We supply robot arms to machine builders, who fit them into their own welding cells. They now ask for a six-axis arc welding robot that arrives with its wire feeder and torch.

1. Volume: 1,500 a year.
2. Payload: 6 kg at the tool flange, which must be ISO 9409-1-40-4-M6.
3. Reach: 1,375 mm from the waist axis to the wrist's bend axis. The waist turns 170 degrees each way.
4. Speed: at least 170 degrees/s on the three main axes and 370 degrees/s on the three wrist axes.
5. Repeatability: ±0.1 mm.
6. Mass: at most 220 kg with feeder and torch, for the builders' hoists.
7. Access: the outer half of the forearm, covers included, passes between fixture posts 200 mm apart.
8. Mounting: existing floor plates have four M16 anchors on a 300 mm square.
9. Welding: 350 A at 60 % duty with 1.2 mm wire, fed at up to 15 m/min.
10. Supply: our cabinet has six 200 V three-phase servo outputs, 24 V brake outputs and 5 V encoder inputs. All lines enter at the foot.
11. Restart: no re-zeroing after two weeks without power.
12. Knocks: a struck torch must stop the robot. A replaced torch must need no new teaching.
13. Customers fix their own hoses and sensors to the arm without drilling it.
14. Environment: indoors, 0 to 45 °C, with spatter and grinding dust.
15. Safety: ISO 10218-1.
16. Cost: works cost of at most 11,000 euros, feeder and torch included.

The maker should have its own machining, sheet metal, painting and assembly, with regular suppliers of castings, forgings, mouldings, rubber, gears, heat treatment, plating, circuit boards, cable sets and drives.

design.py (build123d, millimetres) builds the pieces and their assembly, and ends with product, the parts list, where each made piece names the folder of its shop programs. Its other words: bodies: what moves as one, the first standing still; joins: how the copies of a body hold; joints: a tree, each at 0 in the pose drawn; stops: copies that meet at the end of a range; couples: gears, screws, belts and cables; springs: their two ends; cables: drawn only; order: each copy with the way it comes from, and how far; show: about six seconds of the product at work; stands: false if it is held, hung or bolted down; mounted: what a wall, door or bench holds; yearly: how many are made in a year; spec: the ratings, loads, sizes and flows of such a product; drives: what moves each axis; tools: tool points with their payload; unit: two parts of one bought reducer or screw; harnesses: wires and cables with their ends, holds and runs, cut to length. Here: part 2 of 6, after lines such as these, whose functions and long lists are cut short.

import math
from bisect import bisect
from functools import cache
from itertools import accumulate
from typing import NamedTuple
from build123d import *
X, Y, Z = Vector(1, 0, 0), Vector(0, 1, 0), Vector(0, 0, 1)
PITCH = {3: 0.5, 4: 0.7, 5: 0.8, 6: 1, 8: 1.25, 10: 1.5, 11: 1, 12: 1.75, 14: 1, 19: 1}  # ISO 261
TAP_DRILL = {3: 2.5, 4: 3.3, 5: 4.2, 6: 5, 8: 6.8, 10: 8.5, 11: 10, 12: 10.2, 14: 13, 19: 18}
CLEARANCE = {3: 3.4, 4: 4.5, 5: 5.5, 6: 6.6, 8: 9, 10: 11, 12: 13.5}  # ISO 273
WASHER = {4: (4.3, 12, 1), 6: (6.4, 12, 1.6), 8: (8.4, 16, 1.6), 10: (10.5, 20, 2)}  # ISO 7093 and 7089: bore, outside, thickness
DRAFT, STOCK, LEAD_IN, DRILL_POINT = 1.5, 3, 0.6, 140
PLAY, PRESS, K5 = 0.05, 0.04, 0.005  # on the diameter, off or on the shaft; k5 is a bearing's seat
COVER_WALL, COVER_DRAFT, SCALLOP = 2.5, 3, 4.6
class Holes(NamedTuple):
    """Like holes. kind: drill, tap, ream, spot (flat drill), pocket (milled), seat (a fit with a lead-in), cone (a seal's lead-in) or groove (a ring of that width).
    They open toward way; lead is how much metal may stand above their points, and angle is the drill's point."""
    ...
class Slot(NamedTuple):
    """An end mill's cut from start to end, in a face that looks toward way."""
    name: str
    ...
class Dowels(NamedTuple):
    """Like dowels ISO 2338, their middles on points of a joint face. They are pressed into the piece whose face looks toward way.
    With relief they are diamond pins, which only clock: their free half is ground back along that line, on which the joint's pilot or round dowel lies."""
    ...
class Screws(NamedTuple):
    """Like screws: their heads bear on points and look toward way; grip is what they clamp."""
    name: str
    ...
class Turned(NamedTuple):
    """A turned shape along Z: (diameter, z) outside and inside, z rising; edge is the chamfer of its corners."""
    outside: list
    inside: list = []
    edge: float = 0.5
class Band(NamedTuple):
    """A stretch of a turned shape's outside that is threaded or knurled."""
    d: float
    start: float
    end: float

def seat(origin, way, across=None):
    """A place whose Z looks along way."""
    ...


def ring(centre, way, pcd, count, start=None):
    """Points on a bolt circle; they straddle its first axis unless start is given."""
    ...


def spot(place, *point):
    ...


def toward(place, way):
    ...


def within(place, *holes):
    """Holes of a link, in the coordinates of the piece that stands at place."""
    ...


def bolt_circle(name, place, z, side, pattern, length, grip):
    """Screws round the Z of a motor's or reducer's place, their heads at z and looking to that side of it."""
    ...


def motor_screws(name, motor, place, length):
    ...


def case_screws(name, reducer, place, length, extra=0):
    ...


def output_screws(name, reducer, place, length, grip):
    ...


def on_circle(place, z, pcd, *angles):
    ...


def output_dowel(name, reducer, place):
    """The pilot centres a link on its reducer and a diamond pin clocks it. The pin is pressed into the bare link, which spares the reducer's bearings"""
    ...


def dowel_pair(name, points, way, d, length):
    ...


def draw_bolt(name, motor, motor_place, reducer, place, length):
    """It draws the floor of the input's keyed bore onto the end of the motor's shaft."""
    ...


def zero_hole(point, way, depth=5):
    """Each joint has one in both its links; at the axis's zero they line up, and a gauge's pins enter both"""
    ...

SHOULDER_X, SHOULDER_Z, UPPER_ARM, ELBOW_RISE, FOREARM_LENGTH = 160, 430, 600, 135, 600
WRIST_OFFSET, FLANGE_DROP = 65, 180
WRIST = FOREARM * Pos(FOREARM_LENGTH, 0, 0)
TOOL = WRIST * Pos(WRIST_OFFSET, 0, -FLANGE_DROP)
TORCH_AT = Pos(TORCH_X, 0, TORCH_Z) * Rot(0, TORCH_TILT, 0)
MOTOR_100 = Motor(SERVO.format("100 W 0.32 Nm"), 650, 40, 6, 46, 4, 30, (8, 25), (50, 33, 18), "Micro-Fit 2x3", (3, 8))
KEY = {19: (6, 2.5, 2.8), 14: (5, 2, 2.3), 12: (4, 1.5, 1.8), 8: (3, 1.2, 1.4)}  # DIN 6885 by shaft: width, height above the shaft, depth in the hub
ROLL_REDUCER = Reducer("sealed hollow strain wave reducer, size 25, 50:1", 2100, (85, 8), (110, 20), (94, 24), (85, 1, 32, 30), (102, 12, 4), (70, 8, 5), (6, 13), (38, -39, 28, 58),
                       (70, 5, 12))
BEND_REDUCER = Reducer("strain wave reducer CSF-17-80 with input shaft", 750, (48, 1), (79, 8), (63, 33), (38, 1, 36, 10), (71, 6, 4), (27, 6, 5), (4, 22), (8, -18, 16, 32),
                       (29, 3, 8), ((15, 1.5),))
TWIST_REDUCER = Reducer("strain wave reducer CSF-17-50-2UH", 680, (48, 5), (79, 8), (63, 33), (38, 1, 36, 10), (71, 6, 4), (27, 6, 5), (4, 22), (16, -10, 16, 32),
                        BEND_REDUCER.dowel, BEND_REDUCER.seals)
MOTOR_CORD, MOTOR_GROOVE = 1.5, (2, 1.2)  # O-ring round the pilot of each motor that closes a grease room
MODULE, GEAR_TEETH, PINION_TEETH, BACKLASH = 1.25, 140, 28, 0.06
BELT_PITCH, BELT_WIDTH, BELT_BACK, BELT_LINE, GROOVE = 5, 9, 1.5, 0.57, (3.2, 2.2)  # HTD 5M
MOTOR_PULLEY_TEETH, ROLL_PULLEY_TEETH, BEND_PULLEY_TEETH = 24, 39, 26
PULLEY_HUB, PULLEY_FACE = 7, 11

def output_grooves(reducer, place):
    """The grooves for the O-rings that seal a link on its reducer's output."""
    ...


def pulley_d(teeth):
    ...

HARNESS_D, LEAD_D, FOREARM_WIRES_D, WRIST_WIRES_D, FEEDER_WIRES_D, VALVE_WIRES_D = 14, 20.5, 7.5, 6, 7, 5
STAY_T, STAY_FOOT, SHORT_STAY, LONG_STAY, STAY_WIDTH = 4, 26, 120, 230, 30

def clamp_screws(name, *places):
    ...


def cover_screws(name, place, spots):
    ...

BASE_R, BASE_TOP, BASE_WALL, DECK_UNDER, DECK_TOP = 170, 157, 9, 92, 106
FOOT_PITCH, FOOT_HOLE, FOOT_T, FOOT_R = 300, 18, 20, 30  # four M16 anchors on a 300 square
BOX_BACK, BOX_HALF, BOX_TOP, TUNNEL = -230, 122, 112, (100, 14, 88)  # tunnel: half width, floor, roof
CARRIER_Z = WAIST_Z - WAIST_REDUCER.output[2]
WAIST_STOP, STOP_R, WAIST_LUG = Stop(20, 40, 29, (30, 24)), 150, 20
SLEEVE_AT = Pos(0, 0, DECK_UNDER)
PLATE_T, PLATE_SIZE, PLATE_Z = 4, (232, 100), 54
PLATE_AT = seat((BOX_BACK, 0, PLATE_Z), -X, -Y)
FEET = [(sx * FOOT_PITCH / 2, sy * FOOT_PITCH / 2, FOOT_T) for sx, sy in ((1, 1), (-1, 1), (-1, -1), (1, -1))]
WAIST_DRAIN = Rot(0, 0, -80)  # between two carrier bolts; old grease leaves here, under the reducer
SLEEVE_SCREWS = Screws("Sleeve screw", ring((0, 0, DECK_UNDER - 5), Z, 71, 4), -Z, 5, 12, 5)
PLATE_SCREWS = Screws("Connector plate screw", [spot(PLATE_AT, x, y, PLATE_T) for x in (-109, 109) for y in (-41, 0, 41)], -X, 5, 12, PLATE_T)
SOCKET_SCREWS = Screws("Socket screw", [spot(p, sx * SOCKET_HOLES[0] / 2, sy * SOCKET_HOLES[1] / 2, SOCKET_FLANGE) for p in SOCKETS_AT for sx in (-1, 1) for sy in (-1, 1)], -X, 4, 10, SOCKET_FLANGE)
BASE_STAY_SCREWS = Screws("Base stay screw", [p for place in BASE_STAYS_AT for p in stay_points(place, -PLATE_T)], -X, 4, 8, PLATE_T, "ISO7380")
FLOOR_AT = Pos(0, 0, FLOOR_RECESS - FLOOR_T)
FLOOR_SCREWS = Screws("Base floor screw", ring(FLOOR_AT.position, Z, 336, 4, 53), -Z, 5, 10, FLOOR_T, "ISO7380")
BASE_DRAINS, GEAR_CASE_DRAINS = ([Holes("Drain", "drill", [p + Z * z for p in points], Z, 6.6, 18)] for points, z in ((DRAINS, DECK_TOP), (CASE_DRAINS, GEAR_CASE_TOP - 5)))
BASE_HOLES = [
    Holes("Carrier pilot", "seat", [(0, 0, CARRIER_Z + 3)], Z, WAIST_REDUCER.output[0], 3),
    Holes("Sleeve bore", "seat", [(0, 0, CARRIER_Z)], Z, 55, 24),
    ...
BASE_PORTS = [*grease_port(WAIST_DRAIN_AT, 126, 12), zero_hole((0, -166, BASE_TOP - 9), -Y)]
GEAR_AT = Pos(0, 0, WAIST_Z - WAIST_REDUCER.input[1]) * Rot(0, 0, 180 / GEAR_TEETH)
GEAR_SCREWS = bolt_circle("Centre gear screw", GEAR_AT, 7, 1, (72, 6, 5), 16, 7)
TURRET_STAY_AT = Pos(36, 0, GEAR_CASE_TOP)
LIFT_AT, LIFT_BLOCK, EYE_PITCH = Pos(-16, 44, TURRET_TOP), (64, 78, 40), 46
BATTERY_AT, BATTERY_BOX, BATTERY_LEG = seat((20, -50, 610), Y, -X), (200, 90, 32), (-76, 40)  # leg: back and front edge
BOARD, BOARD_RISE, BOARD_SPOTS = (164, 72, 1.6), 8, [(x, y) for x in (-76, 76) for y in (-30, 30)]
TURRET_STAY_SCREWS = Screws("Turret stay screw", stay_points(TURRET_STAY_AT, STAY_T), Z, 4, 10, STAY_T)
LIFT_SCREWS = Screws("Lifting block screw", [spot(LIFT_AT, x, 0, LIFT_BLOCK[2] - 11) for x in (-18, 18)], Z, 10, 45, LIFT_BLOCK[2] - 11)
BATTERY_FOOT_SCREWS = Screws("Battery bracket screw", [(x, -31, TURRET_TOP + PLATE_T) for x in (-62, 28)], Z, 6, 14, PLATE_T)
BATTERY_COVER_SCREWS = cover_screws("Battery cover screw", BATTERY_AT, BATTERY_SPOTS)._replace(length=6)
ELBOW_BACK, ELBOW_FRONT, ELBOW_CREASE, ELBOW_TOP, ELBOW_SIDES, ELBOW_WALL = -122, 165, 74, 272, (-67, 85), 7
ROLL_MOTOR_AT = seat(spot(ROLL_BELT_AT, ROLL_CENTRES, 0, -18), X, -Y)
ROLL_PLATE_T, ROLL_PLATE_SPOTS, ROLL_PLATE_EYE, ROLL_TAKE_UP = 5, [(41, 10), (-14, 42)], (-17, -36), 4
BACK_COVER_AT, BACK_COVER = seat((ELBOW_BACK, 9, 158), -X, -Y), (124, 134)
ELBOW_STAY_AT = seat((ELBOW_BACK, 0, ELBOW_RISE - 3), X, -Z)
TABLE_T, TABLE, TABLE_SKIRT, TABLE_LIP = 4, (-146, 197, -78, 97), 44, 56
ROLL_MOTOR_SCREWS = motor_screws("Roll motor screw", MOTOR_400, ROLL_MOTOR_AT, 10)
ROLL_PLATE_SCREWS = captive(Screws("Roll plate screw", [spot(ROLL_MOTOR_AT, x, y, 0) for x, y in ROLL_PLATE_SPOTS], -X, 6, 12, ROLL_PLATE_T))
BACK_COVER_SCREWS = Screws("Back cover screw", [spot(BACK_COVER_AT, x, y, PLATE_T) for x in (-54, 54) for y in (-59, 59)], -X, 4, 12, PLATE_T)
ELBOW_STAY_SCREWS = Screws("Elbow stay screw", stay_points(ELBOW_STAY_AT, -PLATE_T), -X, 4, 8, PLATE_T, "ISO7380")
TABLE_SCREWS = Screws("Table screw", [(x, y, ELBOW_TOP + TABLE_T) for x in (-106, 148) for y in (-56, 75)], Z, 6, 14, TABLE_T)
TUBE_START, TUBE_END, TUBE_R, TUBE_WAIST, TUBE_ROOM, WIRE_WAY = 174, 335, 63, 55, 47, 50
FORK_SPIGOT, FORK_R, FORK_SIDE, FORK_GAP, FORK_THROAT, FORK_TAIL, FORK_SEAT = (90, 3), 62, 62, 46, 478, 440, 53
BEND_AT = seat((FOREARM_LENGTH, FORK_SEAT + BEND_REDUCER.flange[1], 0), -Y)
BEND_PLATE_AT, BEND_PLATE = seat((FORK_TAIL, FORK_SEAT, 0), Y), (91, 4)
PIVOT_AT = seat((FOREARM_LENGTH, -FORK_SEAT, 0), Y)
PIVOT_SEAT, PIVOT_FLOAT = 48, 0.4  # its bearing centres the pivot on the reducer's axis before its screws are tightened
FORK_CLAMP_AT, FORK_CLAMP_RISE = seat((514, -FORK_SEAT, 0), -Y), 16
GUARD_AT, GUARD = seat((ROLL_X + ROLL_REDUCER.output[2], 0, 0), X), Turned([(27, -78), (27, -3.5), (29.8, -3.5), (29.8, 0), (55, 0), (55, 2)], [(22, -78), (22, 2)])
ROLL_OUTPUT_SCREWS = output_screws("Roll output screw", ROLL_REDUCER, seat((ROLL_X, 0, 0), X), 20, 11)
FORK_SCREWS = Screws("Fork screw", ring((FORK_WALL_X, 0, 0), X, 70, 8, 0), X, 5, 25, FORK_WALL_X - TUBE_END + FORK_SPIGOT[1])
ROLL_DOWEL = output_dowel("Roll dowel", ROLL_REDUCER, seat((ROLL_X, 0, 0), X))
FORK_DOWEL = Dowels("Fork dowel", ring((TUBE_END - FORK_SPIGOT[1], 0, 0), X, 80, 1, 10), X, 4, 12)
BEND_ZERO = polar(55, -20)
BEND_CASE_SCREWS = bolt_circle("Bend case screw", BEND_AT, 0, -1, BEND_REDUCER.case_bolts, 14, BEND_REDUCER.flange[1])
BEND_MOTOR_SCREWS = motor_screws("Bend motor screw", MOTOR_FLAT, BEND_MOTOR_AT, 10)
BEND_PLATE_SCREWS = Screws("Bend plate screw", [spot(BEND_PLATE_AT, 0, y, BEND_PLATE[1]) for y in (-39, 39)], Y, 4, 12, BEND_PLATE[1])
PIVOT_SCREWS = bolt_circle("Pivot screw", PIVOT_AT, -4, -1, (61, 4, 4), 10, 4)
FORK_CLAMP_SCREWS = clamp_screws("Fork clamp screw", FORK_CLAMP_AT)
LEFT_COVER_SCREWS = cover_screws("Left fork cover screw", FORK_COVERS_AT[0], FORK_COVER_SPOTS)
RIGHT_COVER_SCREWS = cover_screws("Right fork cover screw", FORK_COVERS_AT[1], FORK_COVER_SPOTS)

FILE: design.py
TUBE_HOLES = [
    Holes("Reducer pilot", "seat", [(TUBE_START, 0, 0)], -X, ROLL_REDUCER.output[0], 4),
    Holes("Wire way", "pocket", [(TUBE_START + 4, 0, 0)], -X, WIRE_WAY, 16),
    Holes("Guard recess", "pocket", [GUARD_AT.position], -X, GUARD.outside[-1][0] + 1, GUARD.outside[-1][1] + 0.1),
    Holes("Fork pilot", "seat", [(TUBE_END, 0, 0)], X, *FORK_SPIGOT),
    Holes(ROLL_OUTPUT_SCREWS.name, "drill", ROLL_OUTPUT_SCREWS.tapped().points, -X, CLEARANCE[5], 15),
    Holes("Driver way", "drill", ring((TUBE_END - FORK_SPIGOT[1], 0, 0), X, 70, 8), X, 10, 15), FORK_SCREWS.tapped(13), ROLL_DOWEL.reamed(), FORK_DOWEL.reamed()]
FORK_HOLES = [
    Holes("Reducer face", "pocket", [(FOREARM_LENGTH, FORK_SEAT, 0)], Y, 84, 0, STOCK),
    Holes("Reducer pilot", "seat", [(FOREARM_LENGTH, FORK_SEAT, 0)], Y, BEND_REDUCER.body[0], 8),
    Holes("Motor plate face", "pocket", [BEND_PLATE_AT.position], Y, 96, 0, 9),
    Holes("Pivot face", "pocket", [PIVOT_AT.position], -Y, 76, 0, STOCK),
    Holes("Pivot pilot", "seat", [PIVOT_AT.position], -Y, PIVOT_SEAT, 8),
    Holes("Clamp face", "pocket", [FORK_CLAMP_AT.position], -Y, 44, 0, STOCK),
    Holes("Wire way", "pocket", [(TUBE_END - FORK_SPIGOT[1], 0, 0)], -X, WIRE_WAY, 22),
    Holes(FORK_SCREWS.name, "drill", FORK_SCREWS.tapped().points, -X, CLEARANCE[5], 21),
    FORK_DOWEL.reamed(-1), zero_hole(BEND_ZERO + (FOREARM_LENGTH, -FORK_SIDE, 0), -Y, FORK_SIDE - FORK_GAP + 1),
    BEND_CASE_SCREWS.tapped(7), BEND_PLATE_SCREWS.tapped(), PIVOT_SCREWS.tapped(7), FORK_CLAMP_SCREWS.tapped(7), LEFT_COVER_SCREWS.tapped(), RIGHT_COVER_SCREWS.tapped()]

# ---------------------------------------------------------------- wrist
WRIST_R, WRIST_RING, WRIST_BORE, WRIST_TOP, WRIST_BOTTOM, WRIST_CHEEK = 42, 45, 62, 40, -80, 44
WRIST_WEB = [(0, 0, 41), (52, -52, 22), (56, 16, 20)]
WRIST_CAP_AT, WRIST_CAP = Pos(WRIST_OFFSET, 0, WRIST_TOP), (WRIST_R, 21, 16)  # radius, height, edge
WRIST_CAP_SPOTS = [tuple(p) for p in ring((0, 0, 0), Z, 73, 3, 0)]
WRIST_BEND_AT = Pos(-FOREARM_LENGTH, 0, 0) * BEND_AT
WRIST_BEARING, WRIST_BEARING_AT = (25, 47, 12), seat((0, 1 - WRIST_CHEEK, 0), Y)  # 6005
WAVE_WASHER = (41, 46.5, 1.5)  # behind its sliding outer ring, 3 high when free, drawn flat
BEARING_DEPTH = 1 + WRIST_BEARING[2] + WAVE_WASHER[2]
SCREW_ROOM = 41
TWIST_AT = seat((WRIST_OFFSET, 0, -94), -Z)
TWIST_MOTOR_AT = seat((WRIST_OFFSET, 0, WRIST_BOTTOM + 4), -Z, X)
ADAPTER = Turned([(WRIST_BORE - PLAY, -18), (WRIST_BORE - PLAY, -14), (2 * WRIST_RING, -14), (2 * WRIST_RING, -9), (80 - PLAY, -9), (80 - PLAY, 0)],
                 [(30 + 2 * MOTOR_GROOVE[0], -18), (30 + 2 * MOTOR_GROOVE[0], MOTOR_GROOVE[1] - 18), (30, MOTOR_GROOVE[1] - 18), (30, -6), (48, -6),
                  (48, -MOTOR_GROOVE[1]), (48 + 2 * MOTOR_GROOVE[0], -MOTOR_GROOVE[1]), (48 + 2 * MOTOR_GROOVE[0], 0)], 0.3)
NOSE = Turned([(2 * WRIST_RING, -9), (2 * WRIST_RING, 4), (85, 7), (85, 13), (72, 36), (64, 66)], [(80, -9), (80, 13), (66, 34), (59, 40), (59, 66)])
HUB = Turned([(54, 34), (54, 68), (70, 68), (70, 76)], [(38, 34), (38, 36), (TAP_DRILL[10], 36), (TAP_DRILL[10], 44), (37, 44), (37, 72), (50, 72), (50, 76)])
HUB_PLUG_AT = TWIST_AT * Pos(0, 0, 46)  # the twist reducer is greased here
FLANGE = Turned([(50 - PLAY, 72.5), (50 - PLAY, 76), (70, 76), (70, 80), (50, 80), (50, 86)], [(25, 72.5), (25, 86)])  # ISO 9409-1-40-4-M6; it seats on the hub's rim, and its screws stand behind the face
BEND_OUTPUT_SCREWS = output_screws("Bend output screw", BEND_REDUCER, WRIST_BEND_AT, 16, 8)
TWIST_CASE_SCREWS = case_screws("Twist case screw", TWIST_REDUCER, TWIST_AT, 30, 14)
TWIST_MOTOR_SCREWS = motor_screws("Twist motor screw", MOTOR_100, TWIST_MOTOR_AT, 12)
TWIST_OUTPUT_SCREWS = output_screws("Twist output screw", TWIST_REDUCER, TWIST_AT, 16, 8)
FLANGE_SCREWS = bolt_circle("Flange screw", TWIST_AT, 80, 1, (60, 8, 4), 12, 4)
TWIST_DRAW_BOLT = draw_bolt("Twist draw bolt", MOTOR_100, TWIST_MOTOR_AT, TWIST_REDUCER, TWIST_AT, 16)
BEND_DOWEL, TWIST_DOWEL = output_dowel("Bend dowel", BEND_REDUCER, WRIST_BEND_AT), output_dowel("Twist dowel", TWIST_REDUCER, TWIST_AT)
FLANGE_DOWEL = Dowels("Flange dowel", on_circle(TWIST_AT, 76, 60, 270), -Z, 3, 8, relief=Y)
NOSE_SCREWS_AT, DIMPLE = [TWIST_AT * Rot(0, 0, a) * seat((WRIST_RING, 0, -4), X) for a in (0, 120, 240)], 1  # their points sit in dimples of the adapter
WRIST_HOLES = [
    Holes("Reducer room", "pocket", [(0, WRIST_CHEEK, 0)], Y, BEND_REDUCER.body[0] + 2, 17),
    Holes("Reducer pilot", "seat", [(0, WRIST_CHEEK - 17, 0)], Y, BEND_REDUCER.output[0], 2),
    Holes("Bearing seat", "seat", [(0, -WRIST_CHEEK, 0)], -Y, WRIST_BEARING[1], BEARING_DEPTH),
    Holes("Screw room", "pocket", [(0, BEARING_DEPTH - WRIST_CHEEK, 0)], -Y, SCREW_ROOM, 61 - BEARING_DEPTH),
    Holes("Adapter pilot", "seat", [(WRIST_OFFSET, 0, WRIST_BOTTOM)], -Z, WRIST_BORE, 6),
    Holes(BEND_OUTPUT_SCREWS.name, "drill", BEND_OUTPUT_SCREWS.tapped().points, Y, CLEARANCE[5], 12),
    *output_grooves(BEND_REDUCER, WRIST_BEND_AT), BEND_DOWEL.reamed(),
    Holes("Zero face", "spot", [BEND_ZERO - Y * 38], -Y, 8, 0, 4), zero_hole(BEND_ZERO - Y * 38, -Y), TWIST_CASE_SCREWS.tapped()]
WRIST_CAP_SCREWS = cover_screws("Wrist cap screw", WRIST_CAP_AT, WRIST_CAP_SPOTS)
WRIST_HOLES.append(WRIST_CAP_SCREWS.tapped())

# ---------------------------------------------------------------- torch
TOOL_PLATE, TOOL_PLATE_T = [(0, 0, 30), (72, 0, 19)], 14
TOOL_DOWEL, TOOL_SPIGOT = (20, 0, 0), (25, 4)  # ISO 9409-1-40-4-M6
SENSOR_X, SENSOR_D, CLAMP_T, SENSOR_TOP, HOLDER_WIDTH, HOLDER_PAD = -52, 50, 24, 60, 34, 12
CLAMP_OUTLINE, CLAMP_BORE, CLAMP_SLIT = [(SENSOR_X, 0, 26), (24, -14, 6), (24, 14, 6)], 28, 2
TOOL_SCREWS = Screws("Tool screw", ring((0, 0, -7), Z, 40, 4), -Z, 6, 16, 7)
HOLDER_SCREWS = Screws("Holder screw", [(72, y, 0) for y in (-9, 9)], Z, 6, 25, TOOL_PLATE_T)
SENSOR_TOP_SCREWS = Screws("Sensor top screw", [(SENSOR_X + 4, y, SENSOR_TOP + HOLDER_PAD) for y in (-9, 9)], Z, 6, 20, HOLDER_PAD)
SENSOR_FOOT_SCREWS = Screws("Sensor foot screw", ring((SENSOR_X, 0, -CLAMP_T / 2), Z, 32, 3), -Z, 5, 30, CLAMP_T)
CLAMP_SCREW = Screws("Torch clamp screw", [(22, 14, 0)], Y, 6, 30, 14 + CLAMP_SLIT / 2)
# Dowels at each face from the flange to the clamp, and a key pin in the torch's keyway, bring the wire's tip back to its place
HOLDER_DOWELS = dowel_pair("Holder", [(TOOL_PLATE[1][0] + x, 0, -TOOL_PLATE_T) for x in (-9, 9)], Z, 4, 12)
SENSOR_TOP_DOWELS = dowel_pair("Sensor top", [(SENSOR_X + x, 0, SENSOR_TOP) for x in (-13, 13)], -Z, 4, 12)
SENSOR_FOOT_DOWELS = dowel_pair("Sensor foot", on_circle(Pos(SENSOR_X, 0, 0), CLAMP_T / 2, 38, 110, 250), Z, 4, 12)
TORCH_KEYWAY = Slot("Keyway", (0, -CLAMP_BORE / 2, 28), (0, -CLAMP_BORE / 2, -2), -Y, 4, 1.5)
TORCH_KEY = Dowels("Torch key pin", [(0, 1.3 - CLAMP_BORE / 2 - 5, 0)], -Y, TORCH_KEYWAY.width, 10)
TORCH_KNURL, CABLE_THREAD, TAIL_THREAD, HOLDER_THREAD, BUSH_THREAD = Band(22 + PRESS, -38, -18), Band(14, 26, 40), Band(11, -12, -2), Band(14, 5, 16), Band(19, 19, 30)
# The cable's stud draws brass onto brass on the body's end, clear of the insulator; two set screws keep it from turning, and an O-ring holds the gas
TORCH_BODY = Turned([(26, -52), (26, -47), (TORCH_KNURL.d, -47), (TORCH_KNURL.d, CABLE_THREAD.end)], [(16.1, -52), (16.1, -28), (TAP_DRILL[14], -28), (TAP_DRILL[14], CABLE_THREAD.end)])
TORCH_GROOVE = (22 - 2 * MOTOR_GROOVE[1], 35, MOTOR_GROOVE[0])
GRIP_SCREWS_AT = [seat(way * (TORCH_KNURL.d / 2 + 5) + Z * 30, way) for way in (X, -Y)]
GRIP_THREADS = [Holes("Set screw", "tap", [spot(p, 0, 0, 1.5)], toward(p, Z), 5, 7) for p in GRIP_SCREWS_AT]
TORCH_SLEEVE = Turned([(31, -60), (36, -52), (38, -43), (38, -37), (36, -26), (31, -20), (31, -CLAMP_T / 2), (CLAMP_BORE, -CLAMP_T / 2), (CLAMP_BORE, 24)], [(26.5, -60), (26.5, -47), (22, -47), (22, 24)])
NECK_D, NECK_WALL, NECK_START, NECK_RUNS, NECK_BEND, NECK_ANGLE = 16, 3, -28, (55, 68), 60, 32
NECK_AT = seat((0, 0, NECK_START), -Z, -X)
TIP_AT = NECK_AT * Pos(NECK_BEND, 0, NECK_RUNS[0]) * Rot(0, NECK_ANGLE, 0) * Pos(-NECK_BEND, 0, NECK_RUNS[1])
TIP_HOLDER = Turned([(TAIL_THREAD.d, -12), (TAIL_THREAD.d, 0), (NECK_D, 0), (NECK_D, 3), (HOLDER_THREAD.d, 3), (HOLDER_THREAD.d, 16), (11, 16), (11, 36)], [(5, -12), (5, 36)], 0.3)
# The bush's two brass threads lie one behind the other, with glass-mica between them; the nozzle holds the ceramic diffuser against it
NOZZLE_BUSH = Turned([(22, 3), (22, 17), (BUSH_THREAD.d, 17), (BUSH_THREAD.d, 30)], [(14.2, 3), (14.2, 6), (HOLDER_THREAD.d, 6), (HOLDER_THREAD.d, 30)], 0.05)
DIFFUSER = Turned([(17.8, 30), (17.8, 34), (14.6, 34), (14.6, 44)], [(12.4, 30), (12.4, 42), (8.4, 42), (8.4, 44)], 0.1)
NOZZLE = Turned([(22, 17), (22, 52), (17, 72)], [(19.2, 17), (19.2, 20), (TAP_DRILL[19], 20), (TAP_DRILL[19], 34), (16.6, 34), (16.6, 56), (14, 70), (14, 72)], 0.2)
SENSOR_LEAD_AT, GRIP_SOCKET_AT = seat((SENSOR_X - 33, 0, 21), -X), seat((0, 17.5, 56), Y)
TORCH_CABLE_CREST = (655, 15, 536)
TIP_END, STICK_OUT, WIRE_D, TORCH_CABLE_D, GRIP_LENGTH, LINER_D = 74, 15, 1.2, 22, 150, 4

# ---------------------------------------------------------------- wire feeder
FEEDER_PLATE, FEEDER_PLATE_T = (-150, 170, -58, 70), 8
INSULATOR, INSULATOR_T = (-150, 118, -16, 66), 25
FEEDER_FLOOR = FEEDER_PLATE_T + INSULATOR_T
WIRE_Y, WIRE_Z, FRAME_BACK, FRAME_FACE = 35, 100, 2, 22
FRAME_OUTLINE = [(-78, FEEDER_FLOOR, 0), (92, FEEDER_FLOOR, 0), (92, 124, 8), (20, 160, 30), (-48, 160, 22), (-78, 118, 16)]
ROLL_D, ROLL_X_AT, PRESSURE_BEARING = 40, 5, (10, 30, 9)  # 6200
FEED_AT = seat((ROLL_X_AT, FRAME_BACK, WIRE_Z - ROLL_D / 2), Y)
FEED_MOTOR_CENTRE = (-8, -20, 0)
FEED_ROLL = Turned([(ROLL_D, 27), (ROLL_D, 39)], [(12, 27), (12, 39)])
VEE_MOUTH, VEE_FLOOR, VEE_DEPTH, WIRE_SINK = 1.4, 0.8, 1.2, 0.33  # the wire wedges between the flanks and stands 0.27 proud
FEED_VEE = [(ROLL_D / 2 - deep, WIRE_Y - FRAME_BACK + wide / 2) for deep, wide in ((0, -VEE_MOUTH), (VEE_DEPTH, -VEE_FLOOR), (VEE_DEPTH, VEE_FLOOR), (0, VEE_MOUTH))]
PRESSURE_AT = seat((ROLL_X_AT, WIRE_Y - PRESSURE_BEARING[2] / 2, WIRE_Z + PRESSURE_BEARING[1] / 2), Y)
LEVER_PIN_AT, LEVER_Y, LEVER_T, LEVER_TOP = seat((-34, FRAME_FACE, 142), Y), 42, 15, 156
LEVER_OUTLINE = [(-48, LEVER_TOP, 12), (-48, 130, 12), (6, 99, 12), (36, 140, 8), (68, 140, 4), (68, LEVER_TOP, 4)]
LEVER_PIN = Turned([(10 + PRESS, -18), (10 + PRESS, 0), (16, 0), (16, 20), (10 - PLAY, 20), (10 - PLAY, 35.1)])
ROLL_PIN = Turned([(10 + K5, 0), (10 + K5, 9), (14, 9), (14, 11.5), (8 + PRESS, 11.5), (8 + PRESS, 26)], edge=0.3)
# The rod swings forward out of the lever's fork with its setting; the spring's seat then rests on the rod's eye.
ROD_AT, ROD_FOOT, ROD_LENGTH, ROD_EYE = Pos(55, LEVER_Y + LEVER_T / 2, 0), 113, 100, (14, 7)  # DIN 444 M6
SEAT_FLANGE, SEAT_GUIDE = 2, 22
SPRING_SEAT = Turned([(7.8, -35), (7.8, 0), (16, 0), (16, SEAT_FLANGE), (9.5, SEAT_FLANGE), (9.5, SEAT_GUIDE)], [(6.1, -35), (6.1, SEAT_GUIDE)], 0.2)
LEVER_FORK = Slot("Fork", spot(ROD_AT, 20, 0, LEVER_TOP), spot(ROD_AT, 0, 0, LEVER_TOP), Z, 8, 17)
SPRING = dict(wire=2, outer=14, active_coils=6, free_length=32, fitted_length=26)
SPRING_Z = LEVER_TOP + SEAT_FLANGE
KNOB_Z = SPRING_Z + SPRING["fitted_length"]
KNOB = Turned([(16, 0), (22, 6), (22, 54), (17, 60)])
TORCH_BLOCK = (42, 92, FRAME_FACE, 60, 56, 120)
ROD_SLOT = Slot("Rod slot", spot(ROD_AT, -20, 0, TORCH_BLOCK[5]), spot(ROD_AT, 14, 0, TORCH_BLOCK[5]), Z, 8, 14.5)
ROD_PIN = Dowels("Rod pin", [spot(ROD_AT, 0, 0, ROD_FOOT)], Y, 6, 20)
INLET_BLOCK = (-64, -40, FRAME_FACE, 47, 80, 112)
INLET_GUIDE = Turned([(14, -8), (14, 0), (10 + PRESS, 0), (10 + PRESS, 24), (9, 25), (9, 32), (6, 40)], [(4, -8), (4, 40)], 0.3)
INLET_AT, TORCH_PLUG_AT = seat((INLET_BLOCK[0], WIRE_Y, WIRE_Z), X), seat((TORCH_BLOCK[1], WIRE_Y, WIRE_Z), X)
POST_AT, POST = Pos(INSULATOR[0], WIRE_Y, FEEDER_FLOOR), (4, 44, 87, 40)  # thickness, foot, height, width
COUPLING_AT = seat((INSULATOR[0], WIRE_Y, WIRE_Z), -X)
BOOM_T, BOOM_Y, BOOM_PATH = 8, (-8, 22), [(-92, -4), (-166, -4), (-238, 62), (-420, 62)]
EYE_BLOCK, CONDUIT_D, SLEEVE_LENGTH = (-420, -384, BOOM_Y[0], 52, 22, 58), 12, 176
VALVE_AT = Pos(148, 30, FEEDER_PLATE_T)
VALVE_PORTS_AT, VALVE_SOCKET_AT = [seat((0, 26 * s, 12), Y * s) for s in (-1, 1)], seat((0, -14, 35), -Y)
FEED_SOCKET_AT, SLEEVE_SOCKET_AT, GAS_PORT_AT = seat(Vector(FEED_MOTOR_CENTRE) + (-28, 0, -64), -X), seat((0, -19, 92), -Y), seat((14, 0, 7), X)
FEEDER_CLAMP_AT, FEEDER_CLAMP = Pos(112, -38, FEEDER_PLATE_T) * Rot(0, 0, 110), (LEAD_D, 60)  # bore, height
FEEDER_WIRE_CLAMP_AT, VALVE_CLAMP_AT = (Pos(x, -49, FEEDER_PLATE_T) for x in (-126, 30))
SENSE_SCREW = Screws("Arc sense screw", [(76, FRAME_BACK - 1, 98)], -Y, 4, 8, 1, "ISO7380")
FUSE_AT = seat(Vector(SENSE_SCREW.points[0]) + Y, -Y)  # the fuse's own tab lies under the screw, so no wire is unfused
GAS_WAY = (7, 0, 0)  # beside the liner's bore in the torch cable's feeder end
INSULATOR_WEB = 8  # what is left under each washer
PLATE_SCREW_Z, FRAME_GRIP = FEEDER_PLATE_T + INSULATOR_WEB + WASHER[6][2], INSULATOR_WEB + WASHER[10][2]
FEEDER_PLATE_SCREWS = Screws("Feeder plate screw", [(x, y, PLATE_SCREW_Z) for x in (-38, 104) for y in (-5, 45)], Z, 6, 30, PLATE_SCREW_Z + TABLE_T)
FRAME_BOLTS = Screws("Feeder bolt", [(x, (FRAME_BACK + FRAME_FACE) / 2, FEEDER_FLOOR - FRAME_GRIP) for x in (-62, 46)], -Z, 10, 30, FRAME_GRIP)
FEED_MOTOR_SCREWS = bolt_circle("Feed motor screw", FEED_AT * Rot(0, 0, 90), 13, 1, (64, 3, 6), 25, 13)
FEED_ROLL_SCREW = Screws("Feed roll screw", [spot(FEED_AT, 0, 0, 41)], Y, 5, 12, 2)
LEVER_SCREW = Screws("Lever screw", [spot(LEVER_PIN_AT, 0, 0, 37.1)], Y, 5, 10, 2)
ROLL_PIN_SCREW = Screws("Pressure roll screw", [spot(PRESSURE_AT, 0, 0, -WASHER[4][2])], -Y, 4, 8, WASHER[4][2], "ISO7380")
BLOCK_SCREWS = Screws("Block screw", [(x, FRAME_BACK + 6, z) for x, z in ((50, 66), (84, 113), (-58, 87), (-46, 87))], -Y, 5, 25, FRAME_FACE - FRAME_BACK - 6)
LUG_BOLT = Screws("Welding lead bolt", [(TORCH_BLOCK[1] + 2, 41, 68)], X, 10, 20, 2)
PLUG_SCREW = Screws("Torch plug screw", [(76, WIRE_Y + 8 + 20, WIRE_Z)], Y, 6, 20, 3)
POST_SCREWS = Screws("Post screw", [spot(POST_AT, 32, y, POST[0]) for y in (-10, 10)], Z, 6, 16, POST[0])
BOOM_SCREWS = Screws("Boom screw", [(x, sum(BOOM_Y) / 2, -BOOM_T) for x in (-134, -106)], -Z, 8, 25, BOOM_T + FEEDER_PLATE_T)
EYE_SCREWS = Screws("Conduit eye screw", [(x, sum(BOOM_Y) / 2, EYE_BLOCK[5] + BOOM_T) for x in (-410, -394)], Z, 6, 20, BOOM_T)
VALVE_SCREWS = Screws("Valve screw", [spot(VALVE_AT, x, 0, 3) for x in (-17, 17)], Z, 4, 10, 3)
FEEDER_CLAMP_SCREWS = clamp_screws("Feeder clamp screw", FEEDER_CLAMP_AT, FEEDER_WIRE_CLAMP_AT, VALVE_CLAMP_AT)

# ---------------------------------------------------------------- holes of the smaller pieces, each in its own coordinates
SLEEVE_HOLES = within(SLEEVE_AT, SLEEVE_SCREWS.clear())
FLOOR_HOLES = within(FLOOR_AT, FLOOR_SCREWS.clear())
GEAR_HOLES = within(GEAR_AT, GEAR_SCREWS.clear())
PLATE_HOLES = within(PLATE_AT, PLATE_SCREWS.clear(), BASE_STAY_SCREWS.clear(), SOCKET_SCREWS.tapped(PLATE_T))
SHORT_STAY_HOLES = within(ELBOW_STAY_AT, ELBOW_STAY_SCREWS.tapped(STAY_T))
LONG_STAY_HOLES = within(TURRET_STAY_AT, TURRET_STAY_SCREWS.clear())
LIFT_HOLES = [*within(LIFT_AT, LIFT_SCREWS.sunk(11), LIFT_SCREWS.clear()), Holes("Eye bolt", "tap", [(0, s * EYE_PITCH / 2, LIFT_BLOCK[2]) for s in (-1, 1)], Z, 12, 24)]
BATTERY_BRACKET_HOLES = [*within(BATTERY_AT, BATTERY_FOOT_SCREWS.clear(), BATTERY_COVER_SCREWS.tapped(PLATE_T)), Holes("Standoff", "ream", [(x, y, 0) for x, y in BOARD_SPOTS], Z, 4.2, PLATE_T + 1)]
ROLL_BRACKET_HOLES = within(ROLL_MOTOR_AT, ROLL_PLATE_SCREWS.tapped(PLATE_T))
ROLL_PLATE_HOLES = within(ROLL_MOTOR_AT, ROLL_MOTOR_SCREWS.tapped(ROLL_PLATE_T))
BACK_COVER_HOLES = within(BACK_COVER_AT, BACK_COVER_SCREWS.clear(), ELBOW_STAY_SCREWS.clear())
TABLE_HOLES = within(Pos(0, 0, ELBOW_TOP), TABLE_SCREWS.clear())
WEDGE_HOLES = [FEEDER_PLATE_SCREWS.clear()._replace(points=[(x, y, 0) for x, y, _ in FEEDER_PLATE_SCREWS.points], depth=TABLE_T + 0.5)]
BEND_PLATE_HOLES = within(BEND_PLATE_AT, BEND_MOTOR_SCREWS.tapped())
ROLL_PULLEY = Turned([(50, -PULLEY_HUB), (50, 0), (pulley_d(ROLL_PULLEY_TEETH), 0), (pulley_d(ROLL_PULLEY_TEETH), PULLEY_FACE)], [(38, -PULLEY_HUB), (38, PULLEY_FACE)], 0.3)
BEND_PULLEY = Turned([(20, -PULLEY_HUB), (20, 0), (pulley_d(BEND_PULLEY_TEETH), 0), (pulley_d(BEND_PULLEY_TEETH), PULLEY_FACE)], [(8, -PULLEY_HUB), (8, PULLEY_FACE)], 0.3)
ROLL_PULLEY_HOLES, BEND_PULLEY_HOLES = ([Holes("Set screw", "tap", [(p.outside[0][0] / 2, 0, -PULLEY_HUB / 2)], X, 4, 7.5)] for p in (ROLL_PULLEY, BEND_PULLEY))
PIVOT_HOLES = within(PIVOT_AT, PIVOT_SCREWS.clear())
ADAPTER_HOLES = [*within(TWIST_AT, TWIST_MOTOR_SCREWS.tapped()), Holes(TWIST_CASE_SCREWS.name, "drill", ring((0, 0, 0), Z, *TWIST_REDUCER.case_bolts[:2]), Z, CLEARANCE[4], 14.5),
                 *within(TWIST_AT, *(Holes("Dimple", "drill", [spot(p, 0, 0, -5)], toward(p, Z), 4, DIMPLE - 0.25, angle=118) for p in NOSE_SCREWS_AT))]
NOSE_HOLES = [*within(TWIST_AT, *(Holes("Set screw", "tap", [p.position], toward(p, Z), 4, 7) for p in NOSE_SCREWS_AT)), zero_hole((0, 34, 54), Y, 6)]
HUB_HOLES = [*within(TWIST_AT, TWIST_OUTPUT_SCREWS.clear(), FLANGE_SCREWS.tapped(), FLANGE_DOWEL.reamed(), TWIST_DOWEL.reamed(), *output_grooves(TWIST_REDUCER, TWIST_AT)),
             Holes("Grease port", "tap", [(0, 0, 36)], -Z, 10, 13), zero_hole((0, 27, 54), Y)]
FLANGE_HOLES = [*within(TWIST_AT, FLANGE_SCREWS.clear(), FLANGE_DOWEL.reamed(-1)), *within(TOOL.inverse() * WRIST * TWIST_AT, TOOL_SCREWS.tapped(14), Holes("Dowel", "ream", [TOOL_DOWEL], -Z, 6, 7))]
TOOL_PLATE_HOLES = [TOOL_SCREWS.sunk(7), TOOL_SCREWS.clear(), HOLDER_SCREWS.clear(), HOLDER_DOWELS.reamed(-1), Holes("Dowel", "ream", [TOOL_DOWEL], Z, 6, 8)]
HOLDER_HOLES = [HOLDER_SCREWS.tapped(), HOLDER_DOWELS.reamed(angle=118), *within(TORCH_AT.inverse(), SENSOR_TOP_SCREWS.clear(), SENSOR_TOP_DOWELS.reamed(angle=118))]
CLAMP_HOLES = [Holes("Torch bore", "seat", [(0, 0, CLAMP_T / 2)], Z, CLAMP_BORE, CLAMP_T + 0.5), SENSOR_FOOT_SCREWS.clear(),
               CLAMP_SCREW.sunk(8), CLAMP_SCREW.clear()._replace(depth=13.5), CLAMP_SCREW.tapped(20),
               SENSOR_FOOT_DOWELS.reamed(), Holes(TORCH_KEY.name, "ream", [(0, -23, 0)], -Y, TORCH_KEY.d, 11)]
TORCH_BODY_HOLES = [Holes("Cable thread", "tap", [(0, 0, CABLE_THREAD.end)], Z, CABLE_THREAD.d, 18)]
NECK_HOLES = within(TIP_AT.inverse() * NECK_AT, Holes("Thread relief", "drill", [(0, 0, 0)], Z, 11.2, 3, angle=118), Holes("Holder thread", "tap", [(0, 0, -3)], Z, TAIL_THREAD.d, 11))
TIP_HOLDER_HOLES = [Holes("Tip thread", "tap", [(0, 0, 36)], Z, 6, 10), Holes("Gas", "drill", [(0, 0, -12)], -Z, 6, 34, angle=118), Holes("Gas", "drill", [(5.5, 0, 20)], X, 2, 12), Holes("Gas", "drill", [(0, 5.5, 20)], Y, 2, 12)]
NOZZLE_HOLES = [Holes("Bush thread", "tap", [(0, 0, 17)], -Z, BUSH_THREAD.d, 15, angle=180)]

FEEDER_PLATE_HOLES = [FEEDER_PLATE_SCREWS.clear()._replace(points=[(x, y, FEEDER_PLATE_T) for x, y, _ in FEEDER_PLATE_SCREWS.points], depth=FEEDER_PLATE_T + 0.5),
                      BOOM_SCREWS.clear(), VALVE_SCREWS.tapped(FEEDER_PLATE_T), FEEDER_CLAMP_SCREWS.tapped(FEEDER_PLATE_T)]
INSULATOR_HOLES = [*(h for s in (FEEDER_PLATE_SCREWS, FRAME_BOLTS) for h in (s.washer_seats(INSULATOR_T - INSULATOR_WEB), s.under_washers().clear()._replace(depth=INSULATOR_WEB + 0.5))),
                   POST_SCREWS.tapped(), Holes("Nut room", "spot", [(x, y, FEEDER_PLATE_T) for x, y, _ in BOOM_SCREWS.points], -Z, 18, 11)]
FRAME_HOLES = [Holes("Motor pilot", "seat", [FEED_AT.position], -Y, 30, 20.5), Holes("Lever pin", "ream", [LEVER_PIN_AT.position], Y, 10, 21),
               FEED_MOTOR_SCREWS.sunk(7), FEED_MOTOR_SCREWS.clear(), BLOCK_SCREWS.sunk(6), BLOCK_SCREWS.clear(), SENSE_SCREW.tapped(), FRAME_BOLTS.tapped()]
LEVER_HOLES = [Holes("Pivot", "ream", [spot(LEVER_PIN_AT, 0, 0, 35)], Y, 10, LEVER_T + 1), Holes("Roll pin", "ream", [spot(PRESSURE_AT, 0, 0, 26.5)], Y, 8, LEVER_T + 1)]
LEVER_PIN_HOLES = within(LEVER_PIN_AT, LEVER_SCREW.tapped())
ROLL_PIN_HOLES = within(PRESSURE_AT, ROLL_PIN_SCREW.tapped())
KNOB_HOLES = [Holes("Rod", "tap", [(0, 0, 0)], -Z, 6, 34)]
TORCH_BLOCK_HOLES = [BLOCK_SCREWS._replace(points=BLOCK_SCREWS.points[:2]).tapped(), LUG_BOLT.tapped(), PLUG_SCREW.tapped(),
                     Holes("Torch plug", "ream", [TORCH_PLUG_AT.position], X, 16, 51), Holes(ROD_PIN.name, "ream", [(ROD_AT.position.X, TORCH_BLOCK[3], ROD_FOOT)], Y, ROD_PIN.d, 21)]
INLET_BLOCK_HOLES = [BLOCK_SCREWS._replace(points=BLOCK_SCREWS.points[2:]).tapped(), Holes("Guide", "ream", [INLET_AT.position], -X, 10, 25)]
POST_HOLES = [*within(POST_AT, POST_SCREWS.clear()), Holes("Conduit", "tap", [(0, 0, WIRE_Z - FEEDER_FLOOR)], -X, 12, POST[0] + 4)]
BOOM_HOLES = [BOOM_SCREWS._replace(grip=BOOM_T).clear(), EYE_SCREWS.clear()]
EYE_HOLES = [EYE_SCREWS.tapped(), Holes("Conduit", "drill", [(EYE_BLOCK[1], WIRE_Y, 40)], X, CONDUIT_D + 2, 37)]


# ================================================================ shapes that many pieces share
SLOPE = math.tan(math.radians(DRAFT))
UPRIGHT = Plane((0, 0, 0), Z, Y)  # lofts that rise along Z and are parted across Y


def section(x, y0, y1, z0, z1, n, mid):
    """A loft's outline at x: y0 to y1 wide at the parting mid, z0 to z1 high, with draft. n: 2 is an ellipse, 6 nearly square."""
    y, half, edges = (y0 + y1) / 2, (y1 - y0) / 2, []
    for high, power in zip((z1 - mid, z0 - mid), n):
        lean = SLOPE * abs(high)
        turns = [k * math.pi / 400 for k in range(401)]
        rise = [abs(math.sin(t)) ** (2 / power) if 0 < k < 400 else 0 for k, t in enumerate(turns)]
        fine = [Vector(x, y + (half - lean * r) * math.copysign(abs(math.cos(t)) ** (2 / power), math.cos(t)), mid + high * r) for t, r in zip(turns, rise)]
        run = [0, *accumulate((b - a).length for a, b in zip(fine, fine[1:]))]
        spots = [(bisect(run, s := run[-1] * k / 16) - 1, s) for k in range(1, 16)]
        points = [fine[0], *(fine[i] + (fine[i + 1] - fine[i]) * ((s - run[i]) / (run[i + 1] - run[i])) for i, s in spots), fine[-1]]
        ways = [Vector(0, -lean, way * high).normalized() * (run[-1] / 16) for way in (1, -1)]
        edges.append(Edge.make_spline(points, ways, parameters=list(range(17)), scale=False))
    return Wire(edges)


def even(rows, count=16):
    """Rows at even steps, on curves that pass through the given ones and never overshoot them."""
    flat = [(*r[:5], *r[5], r[6]) for r in rows]
    steps = [math.hypot(b[0] - a[0], max(abs(v - u) for u, v in zip(a[1:5], b[1:5]))) for a, b in zip(flat, flat[1:])]
    rates = [[(v - u) / h for u, v in zip(a, b)] for a, b, h in zip(flat, flat[1:], steps)]
    slopes = [rates[0], *([2 * p * q / (p + q) if p * q > 0 else 0 for p, q in zip(a, b)] for a, b in zip(rates, rates[1:])), rates[-1]]
    out = []
    for i in range(count):
        s, k = i * sum(steps) / (count - 1), 0
        while k < len(steps) - 1 and s > steps[k]:
            s, k = s - steps[k], k + 1
        t, h = s / steps[k], steps[k]
        r = [(1 + 2 * t) * (1 - t) ** 2 * a + t * (1 - t) ** 2 * h * p + t * t * (3 - 2 * t) * b + t * t * (t - 1) * h * q for a, b, p, q in zip(flat[k], flat[k + 1], slopes[k], slopes[k + 1])]
        out.append((*r[:5], (r[5], r[6]), r[7]))
    return out


def body(rows, wall=0):
    """A smooth upright solid through rows; with wall, the room inside it."""
    def slope(k, i):
        a, b = rows[max(k - 1, 0)], rows[min(k + 1, len(rows) - 1)]
        return (b[i] - a[i]) / (b[0] - a[0])
    inner = [(r[0], *(r[i] + wall * math.hypot(1, slope(k, i)) * (1 if i % 2 else -1) for i in range(1, 5)), *r[5:]) for k, r in enumerate(rows)]
    return Solid.make_loft([UPRIGHT * section(*r) for r in even(inner)])


def hull(circles, inset=0):
    """The face that a band round circles (x, y, radius) encloses; they are listed anticlockwise."""
    discs = [(Vector(x, y), r - inset) for x, y, r in circles]
    if len(discs) == 1:
        return Face(Wire.make_circle(discs[0][1], Plane(discs[0][0])))
    pairs = list(zip(discs, discs[1:] + discs[:1]))
    normals = [math.atan2((b - a).Y, (b - a).X) - math.acos((ra - rb) / (b - a).length) for (a, ra), (b, rb) in pairs]
    edges = []
    for ((a, ra), (b, rb)), now, then in zip(pairs, normals, normals[1:] + normals[:1]):
        out = [Vector(math.cos(t), math.sin(t)) for t in (now, now + (then - now) % math.tau / 2, then)]
        edges += [Edge.make_line(a + out[0] * ra, b + out[0] * rb), Edge.make_three_point_arc(*(b + o * rb for o in out))]
    return Face(Wire(edges))


def corners(x0, x1, y0, y1, r):
    """The four circles of a rounded rectangle."""
    return [(x0 + r, y0 + r, r), (x1 - r, y0 + r, r), (x1 - r, y1 - r, r), (x0 + r, y1 - r, r)]


def centred(width, height, r):
    return corners(-width / 2, width / 2, -height / 2, height / 2, r)


def figure(points):
    """A face through corners (x, y) or (x, y, radius)."""
    face = Face(Wire.make_polygon([p[:2] for p in points]))
    for x, y, *radius in points:
        if any(radius):
            face = face.fillet_2d(radius[0], [face.vertices().sort_by_distance((x, y, 0))[0]])
    return face if face.normal_at().Z > 0 else -face


def spun(points, origin=(0, 0, 0), way=Z):
    """A solid of revolution through corners (radius, height) or (radius, height, fillet), its height along way."""
    return seat(origin, way) * Rot(0, 0, 7) * Solid.revolve(Plane.XZ * figure(points), 360, Axis.Z)


def rod(d, z0, z1, origin=(0, 0, 0), way=Z):
    return seat(origin, way) * Solid.make_cylinder(d / 2, z1 - z0, Plane.XY.offset(z0))


def boss(r, z0, z1, origin=(0, 0, 0), way=Z, draft=2):
    """A round boss or core print that narrows from r at z0 toward z1."""
    return spun([(0, z0), (r, z0), (r - abs(z1 - z0) * math.tan(math.radians(draft)), z1), (0, z1)], origin, way)


def block(x0, x1, y0, y1, z0, z1):
    return Solid.make_box(x1 - x0, y1 - y0, z1 - z0, Plane((x0, y0, z0)))


def mound(circles, height, edge=0, inset=0, draft=DRAFT):
    """An outline raised along Z with draft, its top edge rounded."""
    top = Pos(0, 0, height) * hull(circles, inset + height * math.tan(math.radians(draft)))
    solid = Solid.make_loft([hull(circles, inset).outer_wire(), top.outer_wire()], ruled=True)
    return solid.fillet(edge, solid.faces().sort_by(Axis.Z)[-1].edges()) if edge else solid


def slab(circles, right, left, edge=0, inset=0, parting=0, draft=DRAFT):
    """A side view (x, z) drawn out with draft to both sides of a parting across Y."""
    halves = [Plane.XZ.offset(-parting) * mound(circles, abs(y - parting), edge, inset, draft) for y in (right, left)]
    return halves[0].fuse(halves[1].mirror(Plane.XZ.offset(-parting)))


def across(face, y0, y1):
    """A side view (x, z) drawn straight from y0 to y1."""
    return Solid.extrude(Plane.XZ.offset(-y0) * face, Y * (y1 - y0))


def pilot_drill(holes):
    """Diameter and full depth of the drill that opens these holes."""
    if holes.kind == "tap":
        return TAP_DRILL[holes.d], holes.depth + 2 * PITCH[holes.d]
    return (holes.d - 0.2, holes.depth + 1) if holes.kind == "ream" else (holes.d, holes.depth)


def drill(table):
    """Cuts a table of holes into the part that is being built."""
    tools = []
    for h in table:
        r, top = h.d / 2, h.lead + 0.2
        if h.kind in ("spot", "pocket"):
            wall = [(r, top), (r, -h.depth), (0, -h.depth)]
        elif h.kind == "seat":
            wall = [(r + LEAD_IN + top, top), (r, -LEAD_IN), (r, -h.depth), (0, -h.depth)]
        elif h.kind == "cone":
            wall = [(r + (h.depth + top) * math.tan(math.radians(h.angle / 2)), top), (r, -h.depth), (0, -h.depth)]
        elif h.kind == "groove":
            wall = [(r + side * h.width / 2, z) for side, z in ((-1, top), (1, top), (1, -h.depth), (-1, -h.depth))]
        else:
            d, deep = pilot_drill(h)
            step = [(r, -h.depth), (d / 2, -h.depth)] if d < h.d else []
            wall = [(r, top), *step, (d / 2, -deep), (0, -deep - d / 2 / math.tan(math.radians(h.angle / 2)))]
        tool = spun(wall if h.kind == "groove" else [(0, top), *wall])
        tools += [Plane(p, z_dir=h.way) * tool for p in h.points]
    if tools:
        add(tools, mode=Mode.SUBTRACT)


def mill_slot(slot):
    """Cuts a slot into the part that is being built."""
    start, end = Vector(slot.start), Vector(slot.end)
    outline = hull([(0, 0, slot.width / 2), ((end - start).length, 0, slot.width / 2)])
    add(Solid.extrude(Plane(start, end - start, slot.way) * outline, slot.way * -slot.depth), mode=Mode.SUBTRACT)


def face_off(way, level):
    """Machines the part that is being built flat at that coordinate, from the side of way."""
    add(rod(2000, 0, 60, way * level * sum(way), way), mode=Mode.SUBTRACT)


def blend(part, solid, radius, mode=Mode.ADD):
    """Adds or cuts a solid, and rounds the line in which it meets the part."""
    before = part.part
    add(solid, mode=mode)
    shells = [before.shells()[0], solid.shells()[0]]
    fillet([e for e in part.edges() if all(s.distance_to(e @ 0.4) < 1e-3 for s in shells[::-1])], radius)


def chamfered(shape, square=()):
    """The outside and inside of a turned shape as (radius, z), with every outer corner broken but those that stay square."""
    outside = [(d / 2, z) for d, z in shape.outside]
    inside = [(d / 2, z) for d, z in shape.inside] or [(0, outside[0][1]), (0, outside[-1][1])]
    loop, chains = [Vector(p) for p in outside + inside[::-1]], ([], [])
    for k, p in enumerate(loop):
        a, b = (p - loop[k - 1]).normalized(), (loop[(k + 1) % len(loop)] - p).normalized()
        broken = [p - a * shape.edge, p + b * shape.edge] if a.cross(b).Z > 0.95 and p.X > 0 and p not in map(Vector, square) else [p]
        chains[k >= len(outside)].extend((round(q.X, 4), round(q.Y, 4)) for q in broken)
    return chains[0], chains[1][::-1]


def turned(shape, holes=(), groove=None, square=()):
    outside, inside = chamfered(shape, square)
    with BuildPart() as part:
        with BuildSketch(Plane.XZ):
            Polygon(*outside, *inside[::-1], align=None)
            if groove:
                with Locations((groove[0] / 2, groove[1])):
                    Rectangle(10, groove[2], align=Align.MIN, mode=Mode.SUBTRACT)
        revolve(axis=Axis.Z)
        drill(holes)
    return part.part


def keyway(shaft, z0, z1):
    width, _, depth = KEY[shaft]
    return block(0, shaft / 2 + depth, -width / 2, width / 2, z0, z1)


def gear_outline(teeth):
    """Involute teeth of 20 degrees, the first on +X."""
    pitch, angle = MODULE * teeth / 2, math.radians(20)
    base, root, tip = pitch * math.cos(angle), pitch - 1.25 * MODULE, pitch + MODULE

    def at(k, r, side):
        roll = math.acos(min(base / r, 1))
        half = (math.pi * MODULE / 2 - BACKLASH) / (2 * pitch) + math.tan(angle) - angle - math.tan(roll) + roll
        return Vector(r, 0).rotate(Axis.Z, math.degrees(side * half) + 360 * k / teeth)
    start, edges = max(base, root), []
    for k in range(teeth):
        for side in (-1, 1):
            edges.append(Edge.make_three_point_arc(*(at(k, r, side) for r in (start, (start + tip) / 2, tip))))
            if start > root:
                edges.append(Edge.make_line(at(k, root, side), at(k, start, side)))
        edges += [Edge.make_line(at(k, tip, -1), at(k, tip, 1)), Edge.make_line(at(k, root, 1), at(k + 1, root, -1))]
    return Face(Wire.combine(edges)[0])


def belt_grooves(teeth):
    """Cuts a pulley's grooves into the part that is being built."""
    width, depth = GROOVE
    with BuildSketch(mode=Mode.PRIVATE) as grooves:
        with PolarLocations(pulley_d(teeth) / 2, teeth):
            SlotOverall(2 * depth, width)
    extrude(grooves.sketch, PULLEY_FACE, mode=Mode.SUBTRACT)


def strip(path, t):
    """The edge view of sheet of thickness t bent along a middle line, with an inner radius of 1.5 t."""
    points = [Vector(p) for p in path]
    ways = [(b - a).normalized() for a, b in zip(points, points[1:])]
    sides = ([], [])
    for p, a, b in zip(points, ways[:1] + ways, ways + ways[-1:]):
        out, turn = Z.cross(a + b) * (t / 2 / (1 + a.dot(b))), a.cross(b).Z
        for side, s in zip(sides, (1, -1)):
            side.append((*tuple(p + out * s)[:2], 0 if abs(turn) < 1e-6 else (1.5 if turn * s > 0 else 2.5) * t))
    return figure(sides[0] + sides[1][::-1])


def angle_bracket(t, foot, height, width, holes):
    """Its foot lies on z = 0 toward +X, its leg stands at x = 0."""
    with BuildPart() as part:
        extrude(Plane.XZ * strip([(foot, t / 2), (t / 2, t / 2), (t / 2, height)], t), width / 2, both=True)
        fillet(part.edges().filter_by(Axis.X).group_by(Axis.Z)[-1], 6)
        drill(holes)
    return part.part


def dome(size, inset=0):
    """A drafted collar under an elliptic crown."""
    r, straight, height = size[0] - inset, size[1], size[2] - inset
    neck = r - straight * math.tan(math.radians(COVER_DRAFT))
    crown = Pos(0, straight) * Edge.make_ellipse(neck, height - straight, start_angle=0, end_angle=88)
    rest = Wire.make_polygon([crown @ 1, (0, (crown @ 1).Y), (0, 0), (r, 0), (neck, straight)], close=False)
    return Solid.revolve(Plane.XZ * Face(Wire([crown, *rest.edges()])), 360, Axis.Z)


def tub(circles, height, edge, inset=0):
    return mound(circles, height - inset, edge - inset, inset, COVER_DRAFT)


def scalloped(form, spots, inset=0):
    """A cover's outside (or, inset by the wall, its room) with a niche for each screw, open toward the nearest edge."""
    solid, rim = form(inset), form(0).faces().sort_by(Axis.Z)[0].outer_wire()
    height = solid.bounding_box().max.Z + 1
    for x, y, *_ in spots:
        here = Vector(x, y)
        out = here + (rim.closest_points(here)[0] - here).normalized() * 20
        niche = mound([(p.X, -p.Y, SCALLOP + inset + height * SLOPE) for p in (here, out)], height)
        solid = solid.cut(Pos(0, 0, height + (-0.5 if inset else COVER_WALL)) * Rot(180, 0, 0) * niche)
    return solid


def cover(form, spots, notches=()):
    """A moulded shell of even wall that stands on z = 0."""
    with BuildPart() as part:
        add(scalloped(form, spots))
        add([scalloped(form, spots, COVER_WALL), *notches], mode=Mode.SUBTRACT)
        add([rod(CLEARANCE[4], -1, COVER_WALL + 1, (x, y, 0)) for x, y, *_ in spots], mode=Mode.SUBTRACT)
    return part.part


# ================================================================ castings
@cache
def base_casting():
    """The base's pattern and its core."""
    top, well = BASE_TOP + STOCK, BASE_R - BASE_WALL - 4
    with BuildPart() as skin:
        add(boss(BASE_R, -STOCK, top, draft=DRAFT))
        blend(skin, Pos(0, 0, -STOCK) * mound(corners(BOX_BACK - 5.5, -60, -BOX_HALF, BOX_HALF, 12), BOX_TOP + STOCK, 7), 5)
        for x, y, _ in FEET:
            blend(skin, Pos(0, 0, -STOCK) * mound([(x / 2, y / 2, 60), (x, y, FOOT_R)], FOOT_T + STOCK + 2, 4, draft=3), 3)
        add(spun([(0, CARRIER_Z + 3), (84, CARRIER_Z + 3, 2), (88, DECK_TOP, 4), (well - 2, DECK_TOP, 6), (well, top + 1), (0, top + 1)]), mode=Mode.SUBTRACT)
        add(Pos(0, 0, DECK_TOP - 1) * mound([(STOP_R - 4, 10, 17), (STOP_R - 4, -10, 17), (well, -23, 4), (well, 23, 4)], top - DECK_TOP + 1))
        add(WAIST_DRAIN * Pos(0, 0, DECK_TOP - 1) * mound(corners(78, well + 3, -10, 10, 4), 7, 3))  # over the grease drain
    half, floor, roof = TUNNEL
    room = BASE_R - BASE_WALL
    prints = [boss(room, -STOCK, -40), Pos(0, 0, -STOCK) * mound(corners(BOX_BACK - 50, BOX_BACK + 1, -half - 8, half + 8, 6), roof + 10)]
    with BuildPart() as core:
        extrude(Plane.YZ.offset(-100) * hull(corners(BASE_WALL + 3 - BOX_HALF, BOX_HALF - BASE_WALL - 3, BASE_WALL, BOX_TOP - BASE_WALL, 8)), BOX_BACK + 116)
        add(rod(2 * BASE_R - 6, 0, top), mode=Mode.SUBTRACT)
        add(spun([(0, -STOCK), (room, -STOCK), (room - 3, DECK_UNDER - 2, 8), (0, DECK_UNDER - 2)]))
        extrude(Plane.YZ.offset(-100) * hull(corners(-half, half, floor, roof, 8)), BOX_BACK + 80)
        add(prints)
    return skin.part, core.part, prints


def make_base():
    skin, core, _ = base_casting()
    with BuildPart() as part:
        add(skin)
        add(core, mode=Mode.SUBTRACT)
        face_off(-Z, 0)
        face_off(Z, BASE_TOP)
        face_off(-X, BOX_BACK)
        drill(BASE_HOLES + BASE_DRAINS + BASE_PORTS)
    return part.part
